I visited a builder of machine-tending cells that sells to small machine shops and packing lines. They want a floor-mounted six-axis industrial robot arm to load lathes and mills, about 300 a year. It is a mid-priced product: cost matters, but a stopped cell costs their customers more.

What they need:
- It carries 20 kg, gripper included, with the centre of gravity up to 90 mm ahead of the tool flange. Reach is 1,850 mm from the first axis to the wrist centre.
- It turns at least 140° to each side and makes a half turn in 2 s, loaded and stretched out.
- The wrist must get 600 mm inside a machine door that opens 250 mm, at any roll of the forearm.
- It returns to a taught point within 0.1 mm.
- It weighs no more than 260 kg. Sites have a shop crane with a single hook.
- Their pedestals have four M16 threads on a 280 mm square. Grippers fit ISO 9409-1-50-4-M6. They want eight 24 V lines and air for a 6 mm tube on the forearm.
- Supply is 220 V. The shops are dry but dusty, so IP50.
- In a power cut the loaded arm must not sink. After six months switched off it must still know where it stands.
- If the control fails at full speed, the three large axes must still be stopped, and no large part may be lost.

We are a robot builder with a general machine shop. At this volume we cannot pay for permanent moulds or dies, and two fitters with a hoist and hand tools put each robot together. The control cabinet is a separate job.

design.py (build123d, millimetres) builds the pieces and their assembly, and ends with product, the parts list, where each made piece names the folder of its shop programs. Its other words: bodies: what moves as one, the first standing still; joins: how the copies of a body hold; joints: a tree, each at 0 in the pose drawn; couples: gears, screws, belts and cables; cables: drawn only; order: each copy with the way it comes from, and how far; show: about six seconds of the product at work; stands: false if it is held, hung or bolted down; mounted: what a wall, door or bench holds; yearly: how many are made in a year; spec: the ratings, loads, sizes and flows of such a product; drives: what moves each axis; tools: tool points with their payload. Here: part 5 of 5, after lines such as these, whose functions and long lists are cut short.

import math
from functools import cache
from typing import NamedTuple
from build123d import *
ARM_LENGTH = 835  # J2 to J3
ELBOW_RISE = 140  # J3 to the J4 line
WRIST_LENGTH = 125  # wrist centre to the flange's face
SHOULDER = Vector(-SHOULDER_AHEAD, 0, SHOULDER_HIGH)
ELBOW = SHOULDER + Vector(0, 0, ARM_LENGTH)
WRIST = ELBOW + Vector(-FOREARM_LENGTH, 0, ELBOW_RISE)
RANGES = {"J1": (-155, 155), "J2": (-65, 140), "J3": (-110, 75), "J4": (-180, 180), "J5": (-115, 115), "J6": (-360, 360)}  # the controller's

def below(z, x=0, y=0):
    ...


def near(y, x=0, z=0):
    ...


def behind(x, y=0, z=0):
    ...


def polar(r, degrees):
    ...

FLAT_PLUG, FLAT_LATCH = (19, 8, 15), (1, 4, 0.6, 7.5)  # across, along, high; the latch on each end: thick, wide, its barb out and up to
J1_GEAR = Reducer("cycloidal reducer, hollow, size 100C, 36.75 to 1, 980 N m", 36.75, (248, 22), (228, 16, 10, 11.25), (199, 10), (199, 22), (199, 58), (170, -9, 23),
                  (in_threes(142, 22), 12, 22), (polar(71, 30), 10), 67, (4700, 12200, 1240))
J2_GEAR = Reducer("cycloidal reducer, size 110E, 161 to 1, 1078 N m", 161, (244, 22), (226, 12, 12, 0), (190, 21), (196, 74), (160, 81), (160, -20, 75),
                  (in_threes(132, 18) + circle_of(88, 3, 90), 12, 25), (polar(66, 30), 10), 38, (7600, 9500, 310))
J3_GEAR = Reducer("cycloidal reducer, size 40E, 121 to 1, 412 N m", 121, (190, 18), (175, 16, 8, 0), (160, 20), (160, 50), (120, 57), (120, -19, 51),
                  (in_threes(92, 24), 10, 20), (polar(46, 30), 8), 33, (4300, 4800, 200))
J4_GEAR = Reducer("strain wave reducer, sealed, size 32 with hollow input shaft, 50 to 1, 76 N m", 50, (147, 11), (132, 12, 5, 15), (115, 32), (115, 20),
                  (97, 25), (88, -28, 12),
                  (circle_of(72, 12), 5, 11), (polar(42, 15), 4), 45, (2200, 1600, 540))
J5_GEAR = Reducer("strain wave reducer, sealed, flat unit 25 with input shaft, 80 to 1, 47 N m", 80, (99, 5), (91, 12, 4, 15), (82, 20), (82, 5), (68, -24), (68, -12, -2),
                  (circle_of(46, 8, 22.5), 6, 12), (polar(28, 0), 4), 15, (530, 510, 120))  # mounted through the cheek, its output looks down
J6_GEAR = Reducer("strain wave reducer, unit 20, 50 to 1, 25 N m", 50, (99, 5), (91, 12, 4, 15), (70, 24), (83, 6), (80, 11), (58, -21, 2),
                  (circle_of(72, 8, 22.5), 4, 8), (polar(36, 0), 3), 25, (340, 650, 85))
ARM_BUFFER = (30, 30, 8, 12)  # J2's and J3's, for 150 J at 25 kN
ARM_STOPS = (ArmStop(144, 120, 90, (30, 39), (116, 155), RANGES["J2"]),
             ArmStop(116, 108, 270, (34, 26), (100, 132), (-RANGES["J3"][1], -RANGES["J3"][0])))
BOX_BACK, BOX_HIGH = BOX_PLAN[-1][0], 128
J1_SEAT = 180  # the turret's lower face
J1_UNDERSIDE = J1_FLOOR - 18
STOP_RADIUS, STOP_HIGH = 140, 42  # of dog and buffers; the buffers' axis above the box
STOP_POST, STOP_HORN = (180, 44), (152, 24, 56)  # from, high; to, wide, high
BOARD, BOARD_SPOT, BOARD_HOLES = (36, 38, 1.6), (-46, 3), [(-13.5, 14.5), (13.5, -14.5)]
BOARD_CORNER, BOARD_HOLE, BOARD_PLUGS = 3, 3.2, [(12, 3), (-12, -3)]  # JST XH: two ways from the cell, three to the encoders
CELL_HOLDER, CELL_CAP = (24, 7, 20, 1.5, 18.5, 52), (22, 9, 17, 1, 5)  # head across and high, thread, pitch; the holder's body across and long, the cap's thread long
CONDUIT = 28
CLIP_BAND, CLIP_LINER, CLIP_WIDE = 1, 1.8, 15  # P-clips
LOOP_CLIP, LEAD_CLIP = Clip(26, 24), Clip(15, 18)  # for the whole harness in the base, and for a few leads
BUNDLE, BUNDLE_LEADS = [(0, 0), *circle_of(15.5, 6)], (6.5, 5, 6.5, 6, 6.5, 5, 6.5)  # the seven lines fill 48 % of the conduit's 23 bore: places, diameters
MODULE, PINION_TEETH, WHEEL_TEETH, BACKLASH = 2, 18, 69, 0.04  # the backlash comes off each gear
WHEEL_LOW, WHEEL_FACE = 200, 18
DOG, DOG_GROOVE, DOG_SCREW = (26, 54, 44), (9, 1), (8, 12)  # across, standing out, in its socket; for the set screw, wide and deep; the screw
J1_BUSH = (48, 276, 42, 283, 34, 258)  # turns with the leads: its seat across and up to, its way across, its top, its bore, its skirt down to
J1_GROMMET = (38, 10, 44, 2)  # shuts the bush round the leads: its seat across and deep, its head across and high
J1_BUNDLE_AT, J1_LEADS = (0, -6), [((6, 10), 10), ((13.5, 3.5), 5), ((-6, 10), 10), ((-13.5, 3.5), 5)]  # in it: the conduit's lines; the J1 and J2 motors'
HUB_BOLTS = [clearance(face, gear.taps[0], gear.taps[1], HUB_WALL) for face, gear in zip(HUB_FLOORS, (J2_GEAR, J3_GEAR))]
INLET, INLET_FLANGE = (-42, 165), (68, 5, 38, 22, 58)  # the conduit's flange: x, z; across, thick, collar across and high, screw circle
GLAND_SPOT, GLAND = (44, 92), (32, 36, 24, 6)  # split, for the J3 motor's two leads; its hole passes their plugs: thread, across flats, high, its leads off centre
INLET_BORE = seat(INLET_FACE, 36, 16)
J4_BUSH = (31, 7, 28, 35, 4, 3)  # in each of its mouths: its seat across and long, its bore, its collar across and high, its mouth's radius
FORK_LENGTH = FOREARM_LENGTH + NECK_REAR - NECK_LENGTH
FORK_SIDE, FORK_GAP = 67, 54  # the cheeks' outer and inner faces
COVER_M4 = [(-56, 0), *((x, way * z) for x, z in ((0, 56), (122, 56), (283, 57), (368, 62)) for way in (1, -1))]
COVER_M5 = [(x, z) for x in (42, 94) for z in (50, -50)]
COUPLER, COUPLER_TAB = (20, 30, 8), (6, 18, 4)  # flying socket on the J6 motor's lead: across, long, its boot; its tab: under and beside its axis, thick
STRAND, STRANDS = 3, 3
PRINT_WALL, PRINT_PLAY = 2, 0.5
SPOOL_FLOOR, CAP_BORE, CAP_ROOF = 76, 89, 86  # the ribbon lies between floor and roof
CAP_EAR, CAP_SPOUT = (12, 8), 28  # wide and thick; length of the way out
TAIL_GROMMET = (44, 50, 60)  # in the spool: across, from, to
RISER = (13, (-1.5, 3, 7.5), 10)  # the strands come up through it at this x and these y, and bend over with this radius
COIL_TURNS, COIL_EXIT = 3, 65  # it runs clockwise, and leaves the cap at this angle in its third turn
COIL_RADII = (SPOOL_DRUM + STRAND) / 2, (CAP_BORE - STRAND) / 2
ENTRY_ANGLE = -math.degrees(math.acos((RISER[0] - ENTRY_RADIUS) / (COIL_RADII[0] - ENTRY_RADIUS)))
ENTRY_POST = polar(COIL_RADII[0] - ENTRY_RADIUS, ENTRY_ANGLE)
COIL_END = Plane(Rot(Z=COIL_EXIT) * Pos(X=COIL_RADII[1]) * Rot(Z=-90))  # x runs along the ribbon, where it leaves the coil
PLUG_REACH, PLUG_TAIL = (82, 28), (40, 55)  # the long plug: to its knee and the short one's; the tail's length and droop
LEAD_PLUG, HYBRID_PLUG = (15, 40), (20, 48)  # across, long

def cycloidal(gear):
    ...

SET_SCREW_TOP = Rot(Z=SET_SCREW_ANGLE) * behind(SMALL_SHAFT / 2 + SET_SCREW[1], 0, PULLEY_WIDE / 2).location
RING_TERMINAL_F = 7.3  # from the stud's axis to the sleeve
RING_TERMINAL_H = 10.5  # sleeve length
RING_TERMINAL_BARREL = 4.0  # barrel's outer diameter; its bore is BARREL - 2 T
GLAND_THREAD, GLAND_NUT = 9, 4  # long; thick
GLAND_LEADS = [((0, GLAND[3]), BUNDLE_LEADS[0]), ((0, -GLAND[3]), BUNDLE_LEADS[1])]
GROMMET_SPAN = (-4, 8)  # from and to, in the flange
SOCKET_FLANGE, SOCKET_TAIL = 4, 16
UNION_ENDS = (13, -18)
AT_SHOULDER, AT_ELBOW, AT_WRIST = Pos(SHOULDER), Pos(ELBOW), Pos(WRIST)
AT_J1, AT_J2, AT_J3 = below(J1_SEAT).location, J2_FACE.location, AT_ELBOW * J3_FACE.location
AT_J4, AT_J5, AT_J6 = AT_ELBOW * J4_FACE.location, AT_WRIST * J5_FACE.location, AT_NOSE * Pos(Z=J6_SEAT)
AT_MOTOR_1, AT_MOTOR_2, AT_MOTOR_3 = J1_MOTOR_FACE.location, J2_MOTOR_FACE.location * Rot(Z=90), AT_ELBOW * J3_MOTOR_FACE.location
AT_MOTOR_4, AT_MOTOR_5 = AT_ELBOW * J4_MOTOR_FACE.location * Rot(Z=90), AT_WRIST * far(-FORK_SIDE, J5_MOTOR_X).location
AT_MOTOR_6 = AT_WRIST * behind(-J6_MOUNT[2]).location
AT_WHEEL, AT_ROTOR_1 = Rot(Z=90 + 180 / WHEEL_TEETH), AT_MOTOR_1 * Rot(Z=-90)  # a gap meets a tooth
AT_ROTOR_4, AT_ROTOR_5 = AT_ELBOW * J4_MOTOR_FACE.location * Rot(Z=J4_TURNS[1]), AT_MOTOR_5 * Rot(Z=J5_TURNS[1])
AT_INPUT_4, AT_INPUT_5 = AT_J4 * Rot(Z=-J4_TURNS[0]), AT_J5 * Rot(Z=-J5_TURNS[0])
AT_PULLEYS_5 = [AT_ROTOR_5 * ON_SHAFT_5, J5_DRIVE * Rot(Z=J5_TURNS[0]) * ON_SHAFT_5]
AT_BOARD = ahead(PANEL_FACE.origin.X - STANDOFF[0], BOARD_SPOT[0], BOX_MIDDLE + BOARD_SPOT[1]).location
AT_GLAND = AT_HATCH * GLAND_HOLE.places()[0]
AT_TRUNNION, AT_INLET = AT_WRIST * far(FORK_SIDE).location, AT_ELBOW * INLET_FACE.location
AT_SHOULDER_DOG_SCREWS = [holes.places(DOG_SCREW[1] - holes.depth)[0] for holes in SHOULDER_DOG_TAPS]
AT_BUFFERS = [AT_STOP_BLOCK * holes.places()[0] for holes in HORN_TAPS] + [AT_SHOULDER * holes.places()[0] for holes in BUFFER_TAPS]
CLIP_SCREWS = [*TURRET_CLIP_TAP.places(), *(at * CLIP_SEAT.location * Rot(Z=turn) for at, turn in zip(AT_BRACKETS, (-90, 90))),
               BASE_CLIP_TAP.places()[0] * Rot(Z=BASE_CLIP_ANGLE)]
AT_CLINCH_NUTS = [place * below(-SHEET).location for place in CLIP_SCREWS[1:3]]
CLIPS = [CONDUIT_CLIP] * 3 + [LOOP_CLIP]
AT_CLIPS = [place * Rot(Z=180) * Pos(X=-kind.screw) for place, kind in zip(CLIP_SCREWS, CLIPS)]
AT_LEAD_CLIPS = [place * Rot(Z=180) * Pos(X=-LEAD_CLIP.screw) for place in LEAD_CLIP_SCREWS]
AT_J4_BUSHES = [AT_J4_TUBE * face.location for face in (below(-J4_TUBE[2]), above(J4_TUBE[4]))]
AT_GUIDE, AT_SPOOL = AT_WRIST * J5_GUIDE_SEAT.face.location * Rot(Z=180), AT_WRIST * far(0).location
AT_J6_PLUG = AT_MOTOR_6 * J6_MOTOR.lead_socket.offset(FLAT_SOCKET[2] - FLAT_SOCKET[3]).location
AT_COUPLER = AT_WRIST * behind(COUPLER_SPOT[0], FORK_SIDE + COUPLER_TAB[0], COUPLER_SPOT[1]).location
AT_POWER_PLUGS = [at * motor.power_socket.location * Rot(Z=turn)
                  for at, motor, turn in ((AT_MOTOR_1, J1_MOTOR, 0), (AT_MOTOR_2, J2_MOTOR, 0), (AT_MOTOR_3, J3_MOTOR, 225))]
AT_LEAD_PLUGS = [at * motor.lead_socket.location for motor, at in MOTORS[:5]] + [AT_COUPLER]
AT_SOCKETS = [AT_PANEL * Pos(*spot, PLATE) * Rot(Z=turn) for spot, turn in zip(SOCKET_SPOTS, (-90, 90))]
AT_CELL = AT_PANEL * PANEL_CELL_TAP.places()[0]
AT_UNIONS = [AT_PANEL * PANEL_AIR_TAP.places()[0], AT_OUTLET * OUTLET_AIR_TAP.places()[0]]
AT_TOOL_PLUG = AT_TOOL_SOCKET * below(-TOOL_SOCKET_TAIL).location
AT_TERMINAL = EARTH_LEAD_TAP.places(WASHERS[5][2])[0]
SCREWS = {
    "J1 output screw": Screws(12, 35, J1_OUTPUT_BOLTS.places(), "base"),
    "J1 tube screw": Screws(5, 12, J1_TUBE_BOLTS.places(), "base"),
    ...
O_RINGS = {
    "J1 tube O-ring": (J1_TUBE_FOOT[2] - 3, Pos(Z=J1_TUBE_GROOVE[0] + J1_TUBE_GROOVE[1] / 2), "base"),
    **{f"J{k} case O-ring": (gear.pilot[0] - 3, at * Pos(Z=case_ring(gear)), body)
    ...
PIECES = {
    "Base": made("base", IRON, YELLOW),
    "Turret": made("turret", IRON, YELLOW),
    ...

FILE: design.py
def copies(*names):
    """Copies by name: a screw's name gives all of its set, any other name without a number its first copy."""
    return [copy for name in names for copy in ([f"{name}-{k + 1}"
                                                 for k in range(len(SCREWS[name].places))] if name in SCREWS else [name if name[-1].isdigit() else f"{name}-1"])]


def numbered(name, *numbers):
    return [f"{name}-{k}" for k in numbers]


def hub_washers(k):
    return numbered(f"J{k} washer", *range(1, len(HUB_BOLTS[k - 2].spots) + 1))


def plug_of(k):
    return f"Lead plug-{k}" if k <= 3 else f"Hybrid plug-{k - 3}"


def motor_case(k):
    return f"J{k} stator", f"J{k} brake", f"J{k} encoder"


def clip(k):
    parts = ("Loop clip band", "Loop clip liner") if CLIPS[k - 1] is LOOP_CLIP else (f"Clip band-{k}", f"Clip liner-{k}")
    return *parts, f"Clip washer-{k}"


def small_clip(k):
    return f"Small clip band-{k}", f"Small clip liner-{k}", f"Clip washer-{len(AT_CLIPS) + k}"


BODIES = {
    "base": ["Base"],
    "turret": ["Turret", "J1 reducer case", "Bearing outer ring-1", "Bearing balls-1", "Lip seal", "J1 lead bush", "J1 grommet", "Dog",
               *numbered("Shoulder dog", 1, 2), *numbered("Dog screw", 1, 2, 3), *motor_case(1), *motor_case(2),
               plug_of(1), plug_of(2), "Long power plug", "Power plug-1", "Grease nipple-1", *clip(1), *small_clip(1), *small_clip(2), "J2 reducer case"],
    "upper arm": ["Upper arm", "J2 reducer output", "J2 dowel", "J3 reducer output", "J3 dowel", *hub_washers(2), *hub_washers(3), *numbered("Conduit bracket", 1, 2),
                  *numbered("Clinch nut", 1, 2), *clip(2), *clip(3), *numbered("Grease nipple", 2, 3), *numbered("Copper ring", 1, 2), *numbered("Drain plug", 1, 2),
                  *numbered("Arm buffer", 1, 2, 3, 4)],
    "elbow": ["Elbow housing", "J3 reducer case", *motor_case(3), plug_of(3), "Power plug-2", "Conduit flange", "Harness grommet", "Elbow gasket", "Elbow cover",
              "Gland", "Gland nut", "Eye bolt", "J4 reducer case", "Motor bracket", *motor_case(4), plug_of(4), *numbered("Ledge washer", 1, 2), "J4 belt", *small_clip(4)],
    "forearm": ["Neck", "J4 reducer output", "J4 dowel", "J4 cable tube", "Fork dowel", "Fork", "Crotch gasket", "Crotch plate", "Outlet gasket", "Outlet plate",
                "Tool socket", "Air union-2", *numbered("Cover gasket", 1, 2), *numbered("Side cover", 1, 2), *small_clip(3), "Tail socket", plug_of(5), plug_of(6),
                "J5 reducer case", "Motor plate", *motor_case(5), *numbered("Slot washer", 1, 2, 3, 4), "J5 belt", "Trunnion", "Bearing inner ring-2",
                *numbered("J4 lead bush", 1, 2), "Lead plug-4", "Spool cap", "Zero plug"],
    "wrist": ["Wrist body", "J5 reducer output", "J5 dowel", "Bearing outer ring-2", "Bearing balls-2", "J5 lead guide", "Tail grommet", "Motor cup", *motor_case(6),
              "J6 reducer case", "Lead spool", "J6 plug"],
    "flange": ["Tool flange", "J6 reducer output", "J6 dowel"],
    "J1 input": ["Centre gear", "J1 reducer input", "Bearing inner ring-1"],
    "J1 rotor": ["J1 rotor", "J1 key", "Pinion"],
    "J2 rotor": ["J2 rotor", "J2 key", "J2 reducer input"],
    "J3 rotor": ["J3 rotor", "J3 key", "J3 reducer input"],
    "J4 input": ["J4 reducer input", "Pulley spacer", "J4 input pulley"],
    "J4 rotor": ["J4 rotor", "Small key-1", "J4 motor pulley", "Set screw-1"],
    "J5 input": ["J5 reducer input", "Small key-3", "J5 input pulley", "Set screw-3"],
    "J5 rotor": ["J5 rotor", "Small key-2", "J5 motor pulley", "Set screw-2"],
    "J6 rotor": ["J6 rotor", "Small key-4", "J6 reducer input"],
}


def facing(place):
    return [round(v, 6) + 0.0 for v in Plane(place).z_dir]


def hinge(name, parent, child, place):
    swing = {"range": list(RANGES[name])} if name in RANGES else {}
    return {"name": name, "type": "hinge", "on": parent, "moves": child, "at": list(place.position), "axis": facing(place), **swing}


def geared(follower, k, gear):
    return {"follows": follower, "drive": f"J{k}", "ratio": gear.ratio if cycloidal(gear) else -gear.ratio,
            "between": copies(f"J{k} reducer input", f"J{k} reducer output"), "unit": True}


def drive(k, rated, peak, speed):
    return {"joint": f"J{k}", "by": copies(f"J{k} stator", f"J{k} rotor"), "rated": rated, "peak": peak, "speed": speed, "brake": True}


def load(copy, newtons, place):
    return {"on": copy, "newtons": newtons, "way": facing(place), "at": [round(v, 1) for v in place.position]}


# ---------------------------------------------------------------- order of assembly
TOP, UNDER, NEAR, FAR, FRONT, BACK = [0, 0, 1], [0, 0, -1], [0, -1, 0], [0, 1, 0], [-1, 0, 0], [1, 0, 0]


def put(way, travel, *names):
    return {"put": [copy for name in names for copy in ([name] if name[0] == "@" else copies(name))], "from": way, "travel": travel}


def drive_in(name, part=slice(None)):
    kind = SCREWS[name]
    return {"put": copies(name)[part], "from": facing(kind.places[part][0]), "travel": kind.length + 10}


def group(name, first, *steps):
    return {"group": name, "steps": [{"put": copies(*first)}, *steps]}


def motor_unit(k):
    return f"J{k} stator", f"J{k} brake", f"J{k} encoder", f"J{k} rotor"


def reducer_unit(k, *parts):
    return [f"J{k} reducer {part}" for part in ("case", "output", *parts)]


def bearing(k):
    return [f"Bearing {part}-{k}" for part in ("outer ring", "balls", "inner ring")]


def key_in(name, at):
    return put(facing(at * behind(0).location), 10, name)


def plug_on(k):
    return put(facing(AT_LEAD_PLUGS[k - 1]), 12, plug_of(k))


def big_motor(k, at, gear, plug):
    outward = facing(at * below(0).location)
    return group(f"J{k} motor", motor_unit(k), put(outward, 45, f"J{k} motor O-ring"), key_in(f"J{k} key", at), put(outward, 40, gear), drive_in(f"J{k} end screw"),
                 put(facing(AT_POWER_PLUGS[k - 1]), 15, plug), plug_on(k))


def belt_motor(k, at, plate, key, pulley, set_screw):
    outward = facing(at * below(0).location)
    return group(f"J{k} motor", motor_unit(k), put(outward, 35, plate), drive_in(f"J{k} motor screw"), key_in(key, at), put(outward, 20, pulley),
                 put(facing(at * SET_SCREW_TOP), 20, set_screw))


def clip_on(parts, way):
    return [put(way, 30, *parts[:2]), put(way, 10, parts[2])]


def buffer_on(k):
    return put(facing(AT_BUFFERS[k - 1]), ARM_BUFFER[3] + 2, f"Buffer-{k}" if k <= 2 else f"Arm buffer-{k - 2}")

# The belts are endless. Each is hooked over its motor's flanged pulley while the motor is loose, slid onto the reducer's plain pulley, and drawn taut
# The J5 belt is changed under the near cover. The J4 belt lies round the wrist's four lines: their three plugs and the hose are pulled under the far cover,
# their two clips are opened, and they are drawn back to the hatch one by one. The J6 motor's lead is changed under the far cover too, with the motor in place.
# The harness is made and tested on a bench, in its conduit. Its plugs pass the J4 tube and the gland's hole, and flange and grommets are split and close round it;
# its crimp contacts go down the J1 tube and snap into the base's sockets last.
# Base and turret are slung through the web's arch, the whole robot from an eye bolt in the elbow's pad.
ORDER = [
    group("J1 drive", reducer_unit(1, "input"), put(TOP, 30, "J1 case O-ring"), put(UNDER, 10, "J1 output O-ring"), put(UNDER, 20, "J1 dowel"),
          put(TOP, 20, "Centre gear"), drive_in("Centre gear screw")),
    group("turret", ["Turret"], put(UNDER, 120, "J1 lead bush"), put(UNDER, 100, "Lip seal"), put(UNDER, 90, *bearing(1)), put(UNDER, 90, "@J1 drive"),
          drive_in("J1 case screw"), put(UNDER, 50, "Dog"), put(FRONT, 20, "Dog screw"), put(NEAR, 60, *numbered("Shoulder dog", 1, 2)),
          *(put(facing(place), 20, f"Dog screw-{k + 2}") for k, place in enumerate(AT_SHOULDER_DOG_SCREWS)), put(TOP, 15, "J1 grommet"),
          *clip_on(small_clip(1), FAR), *clip_on(small_clip(2), FAR), drive_in("Web clip screw")),
    group("upper arm", ["Upper arm"], put(FAR, 10, *(f"J{k} {name} O-ring" for k in (2, 3) for name in ("inner", "inlet", "drain"))), *map(buffer_on, (3, 4, 5, 6))),
    *(group(f"bracket {k}", [f"Conduit bracket-{k}"], put(facing(AT_CLINCH_NUTS[k - 1]), 10, f"Clinch nut-{k}")) for k in (1, 2)),
    group("J1 tube", ["J1 cable tube"], put(TOP, 170, "J1 tube O-ring")),
    big_motor(1, AT_ROTOR_1, "Pinion", "Long power plug"),
    big_motor(2, AT_MOTOR_2, "J2 reducer input", "Power plug-1"),
    big_motor(3, AT_MOTOR_3, "J3 reducer input", "Power plug-2"),
    *(group(f"J{k} reducer", reducer_unit(k), put(FAR, 30, f"J{k} case O-ring"), put(NEAR, 10, f"J{k} output O-ring"), put(NEAR, 20, f"J{k} dowel")) for k in (2, 3)),
    group("J4 reducer", reducer_unit(4, "input"), put(BACK, 10, "Pulley spacer"), put(BACK, 10, "J4 input pulley"), drive_in("J4 pulley screw"),
          put(FRONT, 15, "J4 dowel")),
    belt_motor(4, AT_ROTOR_4, "Motor bracket", "Small key-1", "J4 motor pulley", "Set screw-1"),
    belt_motor(5, AT_ROTOR_5, "Motor plate", "Small key-2", "J5 motor pulley", "Set screw-2"),
    group("J5 reducer", reducer_unit(5, "input"), key_in("Small key-3", AT_INPUT_5), put(NEAR, 20, "J5 input pulley"),
          put(facing(AT_PULLEYS_5[1] * SET_SCREW_TOP), 20, "Set screw-3"), put(FAR, 15, "J5 dowel")),
    group("inlet", ["Conduit flange"], put(FAR, 20, "Harness grommet")),
    group("elbow", ["Elbow housing"], put(NEAR, 60, "@J3 reducer"), drive_in("J3 case screw"), put(FAR, 160, "@J3 motor"), drive_in("J3 motor screw"),
          put(NEAR, 15, "@inlet"), drive_in("Conduit flange screw"), put(FRONT, 130, "@J4 reducer"), drive_in("J4 case screw"), put(FAR, 90, "@J4 motor"),
          {"put": copies("J4 belt"), "in_place": "wound"}, put(FAR, 40, *numbered("Ledge washer", 1, 2)), drive_in("Ledge screw"), plug_on(4),
          *clip_on(small_clip(4), FAR), drive_in("Elbow clip screw")),
    group("J4 tube", ["J4 cable tube"], put(BACK, 10, "J4 lead bush-1"), put(FRONT, 10, "J4 lead bush-2")),
    group("spool", ["Lead spool"], put(NEAR, 30, "Tail grommet")),
    group("J6 reducer", reducer_unit(6), put(BACK, 30, "J6 case O-ring")),
    group("J6 drive", motor_unit(6), put(FRONT, 40, "J6 motor O-ring"), key_in("Small key-4", AT_MOTOR_6), put(FRONT, 45, "Motor cup"), drive_in("J6 motor screw"),
          put(FRONT, 30, "J6 reducer input"), drive_in("J6 end screw"), put(FRONT, 40, "@J6 reducer")),
    group("wrist", ["Wrist body"], put(FAR, 20, *bearing(2))),
    group("outlet", ["Outlet plate"], put(TOP, 25, "Air union-2", "Tool socket")),
    group("elbow cover", ["Elbow cover"], put(FAR, 15, "Gland"), put(NEAR, 10, "Gland nut")),
    group("panel", ["Connector plate"], put(BACK, 25, "Power socket", "Signal socket", "Air union-1"), drive_in("Socket screw"), put(BACK, 65, "Cell holder", "Holder contact"),
          put(FRONT, 10, *numbered("Standoff", 1, 2)), put(FRONT, 10, "Battery board"), drive_in("Board screw")),
    group("stop", ["Stop block"], buffer_on(1), buffer_on(2)),
    {"put": copies("Base")},
    put(TOP, 30, "J1 inner O-ring", "J1 drain O-ring"), put(FAR, 15, "J1 drain plug"), put(TOP, 20, "Stop dowel"), put(TOP, 25, "@stop"), drive_in("Stop screw"),
    drive_in("Step screw"), put(TOP, 70, "@turret"), drive_in("J1 output screw"), put(UNDER, 290, "@J1 tube"), drive_in("J1 tube screw"),
    *clip_on(clip(4), UNDER), drive_in("Base clip screw"), put(UNDER, 10, "Terminal washer"), put(UNDER, 10, "Earth terminal", "Terminal sleeve"),
    drive_in("Earth lead screw"),
    put(NEAR, 100, "@J2 reducer"), drive_in("J2 case screw"), put(FAR, 120, "@J2 motor"), drive_in("J2 motor screw"),
    put(TOP, 260, "@J1 motor"), drive_in("J1 motor screw"), put(TOP, 15, "Grease nipple-1"), *clip_on(clip(1), TOP), drive_in("Turret clip screw"),
    put(NEAR, 50, "@upper arm"), put(NEAR, 10, *hub_washers(2)), drive_in("J2 output screw"),
    put(FAR, 50, "@elbow"), put(NEAR, 10, *hub_washers(3)), drive_in("J3 output screw"),
    put(NEAR, 10, *numbered("Copper ring", 1, 2)), put(NEAR, 15, *numbered("Grease nipple", 2, 3), *numbered("Drain plug", 1, 2)),
    put(NEAR, 110, "@bracket 1"), put(NEAR, 110, "@bracket 2"), drive_in("Bracket screw"),
    *(step for k in (0, 1) for step in (*clip_on(clip(k + 2), facing(CLIP_SCREWS[k + 1])), drive_in("Arm clip screw", slice(k, k + 1)))),
    put(FRONT, 20, "Neck"), put(FRONT, 330, "@J4 tube"), drive_in("J4 output screw"), put(FRONT, 15, "Fork dowel"),
    put(FRONT, 20, "Fork"), drive_in("Fork screw"), put(FRONT, 170, "Crotch gasket"), put(FRONT, 170, "Crotch plate"), drive_in("Crotch screw"),
    *clip_on(small_clip(3), FAR), drive_in("Fork clip screw"),
    put(FRONT, 130, "@wrist"), put(NEAR, 40, "@J5 reducer"), drive_in("J5 case screw"), drive_in("J5 output screw"), put(FAR, 45, "J5 lead guide"),
    put(FAR, 35, "Trunnion"), drive_in("Trunnion screw"), put(FRONT, 150, "@J6 drive"), drive_in("J6 case screw"),
    put(FAR, 60, "J6 plug"), put(FAR, 45, "@spool"), put(FAR, 25, "Spool cap"), drive_in("Spool cap screw"),
    put(FRONT, 10, "J6 dowel"), put(FRONT, 15, "Tool flange"), drive_in("Flange screw"),
    put(NEAR, 130, "@J5 motor"), {"put": copies("J5 belt"), "in_place": "wound"}, put(NEAR, 10, *numbered("Slot washer", 1, 2, 3, 4)), drive_in("Motor plate screw"),
    plug_on(5), put(FAR, 25, "Tail socket"), drive_in("Tail socket screw"), plug_on(6),
    put(TOP, 10, "Outlet gasket"), put(TOP, 25, "@outlet"), drive_in("Outlet screw"),
    {"put": copies("Lead plug-4"), "path": [[0, 0, -30], [0, FORK_SIDE + 20, 0]]}, put(FAR, 30, "Zero plug"),
    *(step for k, way in ((0, NEAR), (1, FAR)) for step in (
        put(way, 30, f"Cover gasket-{k + 1}"), put(way, 30, f"Side cover-{k + 1}"),
        drive_in("Cover rim screw", slice(k * len(COVER_M4), (k + 1) * len(COVER_M4))), drive_in("Cover boss screw", slice(k * len(COVER_M5), (k + 1) * len(COVER_M5))))),
    put(FAR, 30, "Elbow gasket"), put(FAR, 30, "@elbow cover"), drive_in("Elbow cover screw"),
    put(BACK, 10, "Panel gasket"), put(BACK, 70, "@panel"), drive_in("Panel screw"), put(BACK, 60, "Cell"), put(BACK, 10, "Cell cap", "Cap contact"),
    put(UNDER, 15, "Base cover"), drive_in("Base cover screw"), put(TOP, 10, "Earth washer"), drive_in("Earth screw"), put(TOP, 40, "Eye bolt"),
]


# ---------------------------------------------------------------- harness
# Supply: the cabinet, left out, takes 220 V at 7 kVA through its main breaker; its two-channel stop relay, which the cell's fence also opens,
#   takes the drives' torque away and drops the brakes.
# Rail 311 V DC, 25 A, feeds six three-phase drives, each with its own current limit:
#   J1 (10 A rated) and J2 (12 A): 30 A drives, 4 x 2.5 mm2.  J3 (5.5 A): 18 A drive, 4 x 1 mm2.  These take the power socket's nine 40 A poles.
#   J4, J5: 9 A drives and J6: 5 A drive, 4 x 0.5 mm2 in one hybrid lead each. They and their earths take the signal socket's twelve 400 V poles.
#   The leads of J3 to J6 have thin-walled ETFE cores. Across J5 the J6 motor's ribbon has a strand each for power (4 x 0.25 mm2), brake and encoder.
# Rail 24 V DC, 5 A, fused, one relay output to each brake (J1, J2 0.9 A; J3 0.5 A; J4 to J6 0.3 A), by two cores in the motor's lead:
#   J1 to J3 on six of the power socket's 10 A poles, J4 to J6 on six signal poles.
# Rail 5 V DC, 1 A, from the drives to the six encoders, with their RS-485 pairs and screens: thirty signal poles, then the encoder and hybrid leads.
#   Each motor's thermal protector is read by its encoder, and trips the drive over that pair.
# Rail 3.6 V, 0.3 mA, keeps the encoders' turn counts: from the cell in its holder through the battery board to the encoders' leads behind the signal socket.
# Tool: eight lines of 24 V, 2 A from eight signal poles (44 of 50 in all) to the plug under the tool socket; air at 6 bar from union to union.
# Earth: a lead of its own joins the power socket to the base, the screw on the box takes the building's earth, and each motor's fourth core earths its link.
#   The earth screws' seats are kept bare of paint. The upper arm holds only sheathed leads in their plastic conduit.
def spot(body, at, heading=None):
    return [body, [round(v, 1) for v in at], *([[round(v, 3) for v in Vector(heading).normalized()]] if heading else [])]


def into(body, place, height):
    """A cable's end in a plug or socket whose mouth lies that high above its place."""
    return spot(body, (place * Pos(Z=height)).position, [-math.copysign(1, height) * v for v in facing(place)])


def into_power_plug(k, body):
    return into(body, AT_POWER_PLUGS[k - 1] * Pos(Z=PLUG_REACH[k > 1]) * Rot(X=PLUG_TAIL[1]), PLUG_TAIL[0])


def beside(line, offset, side=Vector(BACK)):
    """A lead's place in the bundle that follows this line; the offset's first number goes toward side."""
    points = []
    for body, at, heading in line:
        way = Vector(heading).normalized()
        across = (side - way * way.dot(side)).normalized()
        points.append(spot(body, Vector(at) + across * offset[0] + way.cross(across) * offset[1], heading))
    return points


def into_plug(k, body):
    return into(body, AT_LEAD_PLUGS[k - 1], (LEAD_PLUG if k <= 3 else HYBRID_PLUG)[1])


def through_clip(k, body, way):
    """Both ends of a clip's liner; way: along its y axis, or against it."""
    middle = Plane(AT_CLIPS[k] * Pos(Z=CLIPS[k].high))
    return [(body, middle.origin + middle.y_dir * way * end * CLIP_WIDE / 2, middle.y_dir * way) for end in (-1, 1)]


def through_small_clip(k, body, heading, offset):
    middle = (AT_LEAD_CLIPS[k] * Pos(Z=LEAD_CLIP.high)).position + Vector(0, *offset)
    return [spot(body, middle + Vector(heading) * way * CLIP_WIDE / 2, heading) for way in (-1, 1)]


def behind_socket(k, y, z):
    return Pos(0, y, z) * AT_SOCKETS[k] * Pos(Z=-SOCKET_TAIL)


def from_socket(k, y, z, packed):
    """Out of a socket's back and round the service loop."""
    return [spot("base", behind_socket(k, y, z).position, FRONT), *beside(SERVICE_LOOP, packed, Vector(TOP))]


def up_the_tube(x, y):
    """To the J1 grommet and through it."""
    return [spot("base", (x, y, J1_UNDERSIDE), TOP), *(spot("turret", (x, y, J1_BUSH[3] + z), TOP) for z in (-J1_GROMMET[1], J1_GROMMET[3]))]


def in_base(x, y, z, heading=None):
    return spot("base", (x, y, z), heading)


def in_turret(x, y, z, heading=None):
    return spot("turret", (x, y, z), heading)


def in_elbow(x, y, z, heading=None):
    return spot("elbow", ELBOW + Vector(x, y, z), heading)


def in_fork(x, y, z, heading=None):
    return spot("forearm", WRIST + Vector(x, y, z), heading)


def through_gland(k):
    return [spot("elbow", (AT_GLAND * Pos(*GLAND_LEADS[k][0], z)).position, FAR) for z in (-GLAND_THREAD, GLAND[2])]


def through_j4(k, y, z):
    """A line of the bundle, from the J1 tube to the clip in the elbow, and on through J4 tube and neck, where J4 twists it, to the clip in the fork."""
    return [*beside(BUNDLE_LINE, BUNDLE[k]), in_elbow(INLET[0] + BUNDLE[k][0], y - 26, ELBOW_RISE + z + 9, (0, 1, -0.45)), *through_small_clip(3, "elbow", FRONT, (y, z)),
            spot("forearm", (AT_J4_BUSHES[1] * Pos(Z=J4_BUSH[4])).position + Vector(0, y, z), FRONT),
            in_fork(FORK_LENGTH, y - 12, z, (-1, -0.25, 0)), *through_small_clip(2, "forearm", FRONT, (y, z))]


def j6_strand(k):
    """From the socket on the fork, through the cap's spout, round the coil and the post, and down the spool to the motor's plug."""
    def on_spool(body, at, heading):
        return spot(body, (AT_SPOOL * Pos(at)).position, (AT_SPOOL * Pos(heading)).position - AT_SPOOL.position)

    (x, rows, bend), (inner, outer), row = RISER, COIL_RADII, k - (STRANDS - 1) / 2
    y, z, swept = rows[k], (SPOOL_FLOOR + CAP_ROOF - PRINT_PLAY) / 2 + row * STRAND, 360 * COIL_TURNS - COIL_EXIT + ENTRY_ANGLE
    steps = round(swept / 90)
    coil = [(outer + (inner - outer) * n / steps, COIL_EXIT + swept * n / steps) for n in range(steps + 1)]
    return [spot("forearm", (AT_COUPLER * Pos(row * STRAND, 0, -COUPLER[1] - COUPLER[2])).position, FRONT),
            on_spool("forearm", COIL_END.from_local_coords((CAP_SPOUT, 0, z)), -COIL_END.x_dir),
            *(on_spool("forearm" if r > (inner + outer) / 2 else "wrist", (*polar(r, angle), z), polar(1, angle + 90 + 2 * (inner < r < outer))) for r, angle in coil),
            on_spool("wrist", (x, ENTRY_POST[1], z), (0, 1, 0)), on_spool("wrist", (x, y - bend, z), (0, 1, 0)),
            *(on_spool("wrist", (x, y, level), UNDER) for level in (z - bend, TAIL_GROMMET[1])), into("wrist", AT_J6_PLUG * Pos(X=row * (rows[0] - rows[1])), FLAT_PLUG[2])]


def board_plug(k, pole):
    x, y = BOARD_PLUGS[k]
    return AT_BOARD * Pos(x, y + pole, BOARD[2] + 7)


# once round the base, so that the connector plate can be drawn out; its clip keeps J1's twist from the sockets
SERVICE_LOOP = [("base", (130, 12, 52), (-1, 0.35, -0.15)), ("base", (45, 82, 36), (-1, 0.4, -0.05)), ("base", (-75, 62, 49), (-0.55, -0.8, 0.3)),
                *through_clip(3, "base", 1), ("base", (0, -96, 55), (0.9, -0.15, -0.4)), ("base", (60, -36, 26), (-0.3, 0.9, 0))]
# The conduit hangs free for 450 at J2 and 390 at J3
CONDUIT_LINE = [
    *through_clip(0, "turret", 1), ("turret", (-28, -232, 293), (-0.25, -1, -0.25)), ("turret", (-148, -300, 382), (-0.35, 0.55, 0.75)),
    *through_clip(1, "upper arm", -1), *(("upper arm", SHOULDER + Vector(10, -203, z), TOP) for z in (125, ARM_LENGTH - 105)), *through_clip(2, "upper arm", -1),
    ("upper arm", ELBOW + Vector(8, -259, 11), (-0.15, -0.85, 0.55)), ("elbow", ELBOW + Vector(-65, -224, 168), (0.05, 0.95, 0.2)),
    *(("elbow", (AT_INLET * Pos(Z=z)).position, FAR) for z in (INLET_FLANGE[3], GROMMET_SPAN[1] + 0.5))]
BUNDLE_LINE = [*up_the_tube(*J1_BUNDLE_AT), ("turret", (4, -35, 314), (0.2, -1, 0)), *CONDUIT_LINE, ("elbow", (AT_INLET * Pos(Z=-INLET_BORE.depth)).position, FAR)]
LEADS = [
    (J1_LEADS[0][1], "black rubber", [*from_socket(0, 0, 8, (5, 6.5)), *up_the_tube(*J1_LEADS[0][0]), in_turret(42, 15, 319.5, BACK),
                                      *through_small_clip(0, "turret", BACK, (0, -2.5)), in_turret(142, 71, 306, (0.5, 0.8, 0.25)), into_power_plug(1, "turret")]),
    (J1_LEADS[1][1], "grey rubber", [*from_socket(1, 7, 22, (10.5, 1.5)), *up_the_tube(*J1_LEADS[1][0]), in_turret(46, 15, 328, (1, 0.1, 0.1)),
                                     *through_small_clip(0, "turret", BACK, (0, 5)), in_turret(168, 103, 362, (0.25, 0.45, 0.85)),
                                     in_turret(155, 120, 462, (-0.3, -0.25, 0.85)), into_plug(1, "turret")]),
    (J1_LEADS[2][1], "black rubber", [*from_socket(0, 0, -6, (-6.5, 5)), *up_the_tube(*J1_LEADS[2][0]), in_turret(-42, 15.5, 319.5, FRONT),
                                      *through_small_clip(1, "turret", FRONT, (0, -2.5)), in_turret(-150, 36, 296, (-0.7, 0.7, -0.2)), into_power_plug(2, "turret")]),
    (J1_LEADS[3][1], "grey rubber", [*from_socket(1, 7, 14, (-1.5, 10.5)), *up_the_tube(*J1_LEADS[3][0]), in_turret(-46, 15.5, 328, (-1, 0.1, 0.1)),
                                     *through_small_clip(1, "turret", FRONT, (0, 5)), in_turret(-123, 65, 320, FAR), in_turret(-139, 138, 299, (-0.7, 0.75, -0.1)),
                                     into_plug(2, "turret")]),
    (BUNDLE_LEADS[0], "black rubber", [*from_socket(0, 0, -19, (-6.5, -7.5)), *beside(BUNDLE_LINE, BUNDLE[0]), in_elbow(20, -5, 132, (0.6, 0.6, -0.5)),
                                       *through_gland(0), in_elbow(84, 146, 72, (0.9, -0.1, -0.4)), into_power_plug(3, "elbow")]),
    (BUNDLE_LEADS[1], "grey rubber", [*from_socket(1, -7, 22, (10, -3.5)), *beside(BUNDLE_LINE, BUNDLE[1]), in_elbow(22, -5, 146, (0.5, 0.8, -0.4)), *through_gland(1),
                                      in_elbow(56, 165, 60, (0.2, 0, -1)), in_elbow(84, 114, 0, (0, -1, -0.1)), into_plug(3, "elbow")]),
    (BUNDLE_LEADS[6], "black rubber", [*from_socket(1, 6, 4, (0, -2)), *beside(BUNDLE_LINE, BUNDLE[6]), in_elbow(-12, 16, 196, (0.6, 0.7, 0.1)), into_plug(4, "elbow")]),
    (BUNDLE_LEADS[4], "black rubber", [*from_socket(1, -6, -6, (0, -10)), *through_j4(4, 0, 4), into_plug(5, "forearm")]),
    (BUNDLE_LEADS[2], "black rubber", [*from_socket(1, -6, 4, (6, -8)), *through_j4(2, 0, -4), in_fork(256, 36, -16, (-0.5, 1, -0.1)), into_plug(6, "forearm")]),
    *((STRAND, "black rubber", j6_strand(k)) for k in range(STRANDS)),
    (BUNDLE_LEADS[5], "grey rubber", [*from_socket(1, -7, 14, (5.5, -1)), *through_j4(5, 4.9, 0), in_fork(320, -20, -9, (-0.5, 0.9, -0.1)),
                                      into("forearm", AT_TOOL_PLUG, LEAD_PLUG[1])]),
    (BUNDLE_LEADS[3], "blue plastic", [spot("base", (AT_UNIONS[0] * Pos(Z=UNION_ENDS[1])).position, FRONT), *beside(SERVICE_LOOP, (-10, -2.5), Vector(TOP)),
                                       *through_j4(3, -4.7, 0), into("forearm", AT_UNIONS[1], UNION_ENDS[1])]),
    (3.5, "#9acd32 plastic", [spot("base", behind_socket(0, -8, 22).position, FRONT), in_base(150, -12, 92, (-1, -0.4, 0)), in_base(92, -26, 60, (-0.4, 0, -1)),
                              in_base(104, -34, 26, BACK), in_base(128, -38, 55, TOP), in_base(100, -31, 88, (-0.85, 0.1, 0.5)),
                              spot("base", (AT_TERMINAL * Pos(RING_TERMINAL_F + RING_TERMINAL_H, 0, RING_TERMINAL_BARREL / 2)).position, FRONT)]),
    *((2, colour, points) for colour, pole in (("red plastic", 1.25), ("black plastic", -1.25)) for points in (
        [spot("base", (AT_CELL * Pos(0, pole, -CELL_HOLDER[5])).position, FRONT), in_base(178, -52, 48 + pole, TOP), spot("base", board_plug(0, pole).position, BACK)],
        [spot("base", board_plug(1, pole).position, FRONT), in_base(206, -26, 53 + pole, (0, 0.7, -0.7)), spot("base", behind_socket(1, -7, pole - 20).position, BACK)])),
    (CONDUIT, "#2b2b30 plastic", beside(CONDUIT_LINE, (0, 0))),
]

PRESSED = [("Lip seal", "Turret"), ("Bearing outer ring-1", "Turret"), ("Harness grommet", "Conduit flange"), ("Stop dowel", "Base"),
           ("J1 lead bush", "Turret"), ("J1 grommet", "J1 lead bush"), ("J5 lead guide", "Wrist body"), ("Tail grommet", "Lead spool"),
           *((f"J4 lead bush-{k}", "J4 cable tube") for k in (1, 2)),
           *((f"Clinch nut-{k}", f"Conduit bracket-{k}") for k in (1, 2)), *((f"J{k} dowel", f"J{k} reducer output") for k in range(1, 7))]

product = {
    "name": "Six-axis handling robot, 20 kg",
    "yearly": 300,
    "pieces": PIECES,
    "bodies": {body: copies(*names, *(name for name, kind in SCREWS.items() if kind.body == body), *(name for name, ring in O_RINGS.items() if ring[2] == body))
               for body, names in BODIES.items()},
    "joins": [[*copies(*pair), "press"] for pair in PRESSED] + [[*copies("J6 plug", "J6 encoder"), "snap"]],
    # J1 to J3 have buffered stops, 5 or 6 degrees beyond each end of their ranges
    "joints": [
        hinge("J1", "base", "turret", Pos(Z=J1_SEAT)),
        hinge("J2", "turret", "upper arm", AT_J2),
        hinge("J3", "upper arm", "elbow", AT_J3),
        hinge("J4", "elbow", "forearm", AT_J4),
        hinge("J5", "forearm", "wrist", AT_WRIST * near(0).location),
        hinge("J6", "wrist", "flange", AT_J6),
        hinge("J1 input", "turret", "J1 input", Pos(Z=WHEEL_LOW)),
        hinge("J1 rotor", "turret", "J1 rotor", AT_MOTOR_1),
        hinge("J2 rotor", "turret", "J2 rotor", AT_MOTOR_2 * Rot(X=180)),
        hinge("J3 rotor", "elbow", "J3 rotor", AT_MOTOR_3),
        hinge("J4 input", "elbow", "J4 input", AT_J4),
        hinge("J4 rotor", "elbow", "J4 rotor", AT_MOTOR_4 * Rot(X=180)),
        hinge("J5 input", "forearm", "J5 input", AT_J5),
        hinge("J5 rotor", "forearm", "J5 rotor", AT_MOTOR_5 * Rot(X=180)),
        hinge("J6 rotor", "wrist", "J6 rotor", AT_MOTOR_6 * Rot(X=180)),
    ],
    "couples": [
        geared("J1 input", 1, J1_GEAR), geared("J2 rotor", 2, J2_GEAR), geared("J3 rotor", 3, J3_GEAR), geared("J4 input", 4, J4_GEAR), geared("J5 input", 5, J5_GEAR),
        geared("J6 rotor", 6, J6_GEAR),
        {"follows": "J1 rotor", "drive": "J1 input", "ratio": -WHEEL_TEETH / PINION_TEETH, "between": copies("Pinion", "Centre gear")},
        {"follows": "J4 rotor", "drive": "J4 input", "between": copies("J4 motor pulley", "J4 input pulley"), "belt": "J4 belt-1"},
        {"follows": "J5 rotor", "drive": "J5 input", "between": copies("J5 motor pulley", "J5 input pulley"), "belt": "J5 belt-1"},
    ],
    "drives": [drive(1, 950, 2400, 122), drive(2, 1078, 2500, 163), drive(3, 390, 900, 136), drive(4, 60, 180, 273), drive(5, 47, 100, 300), drive(6, 24, 56, 375)],
    "tools": [{"on": "Tool flange-1", "at": list(WRIST - Vector(WRIST_LENGTH, 0, 0)), "payload_kg": 20}],
    "cables": [{"d": d, "finish": finish, "through": points} for d, finish, points in LEADS],
    "order": ORDER,
    "show": [{"move": {"J1": -50, "J2": 35, "J3": 15, "J5": 40, "J6": 90}, "seconds": 1.3}, {"move": {"J2": 50, "J3": 12, "J5": 28}, "seconds": 0.6},
             {"move": {"J2": 5, "J3": 0, "J5": 85}, "seconds": 0.8},
             {"move": {"J1": 110, "J2": 10, "J3": 15, "J4": 90, "J5": 60, "J6": -180}, "seconds": 2}, {"move": {"J2": 35, "J3": -20, "J5": 90}, "seconds": 0.7},
             {"move": {f"J{k}": 0 for k in range(1, 7)}, "seconds": 1.4}],
    "stands": False,
    "mounted": ["Base-1"],
    "spec": {"grams": 230000, "ip": 50, "volts": 220, "mates": [["Tool flange-1", "PCD 50"]],
             # the payload, braked at 1 g; J1's peak torque on the dog, and on the block the force that bends the dog;
             # J2's peak torque and weight on a dog, and on the rib the force that bends it; the most that a J3 buffer gives, on rib and lug
             "loads": [{"on": "Tool flange-1", "newtons": 400, "way": UNDER},
                       {"on": "Dog-1", "newtons": 17100, "way": FAR, "at": [-STOP_RADIUS, -DOG[0] / 2, BOX_HIGH + STOP_HIGH]},
                       {"on": "Stop block-1", "newtons": 53000, "way": FAR, "at": [STOP_RADIUS, -STOP_HORN[1] / 2, BOX_HIGH + STOP_HIGH]},
                       load("Shoulder dog-2", 24000, AT_SHOULDER * ARM_STOPS[0].met[1].location), load("Upper arm-1", 58000, AT_BUFFERS[3] * Rot(X=180)),
                       load("Upper arm-1", 25000, AT_BUFFERS[4] * Rot(X=180)), load("Elbow housing-1", 25000, AT_ELBOW * ARM_STOPS[1].met[0].location)]},
}
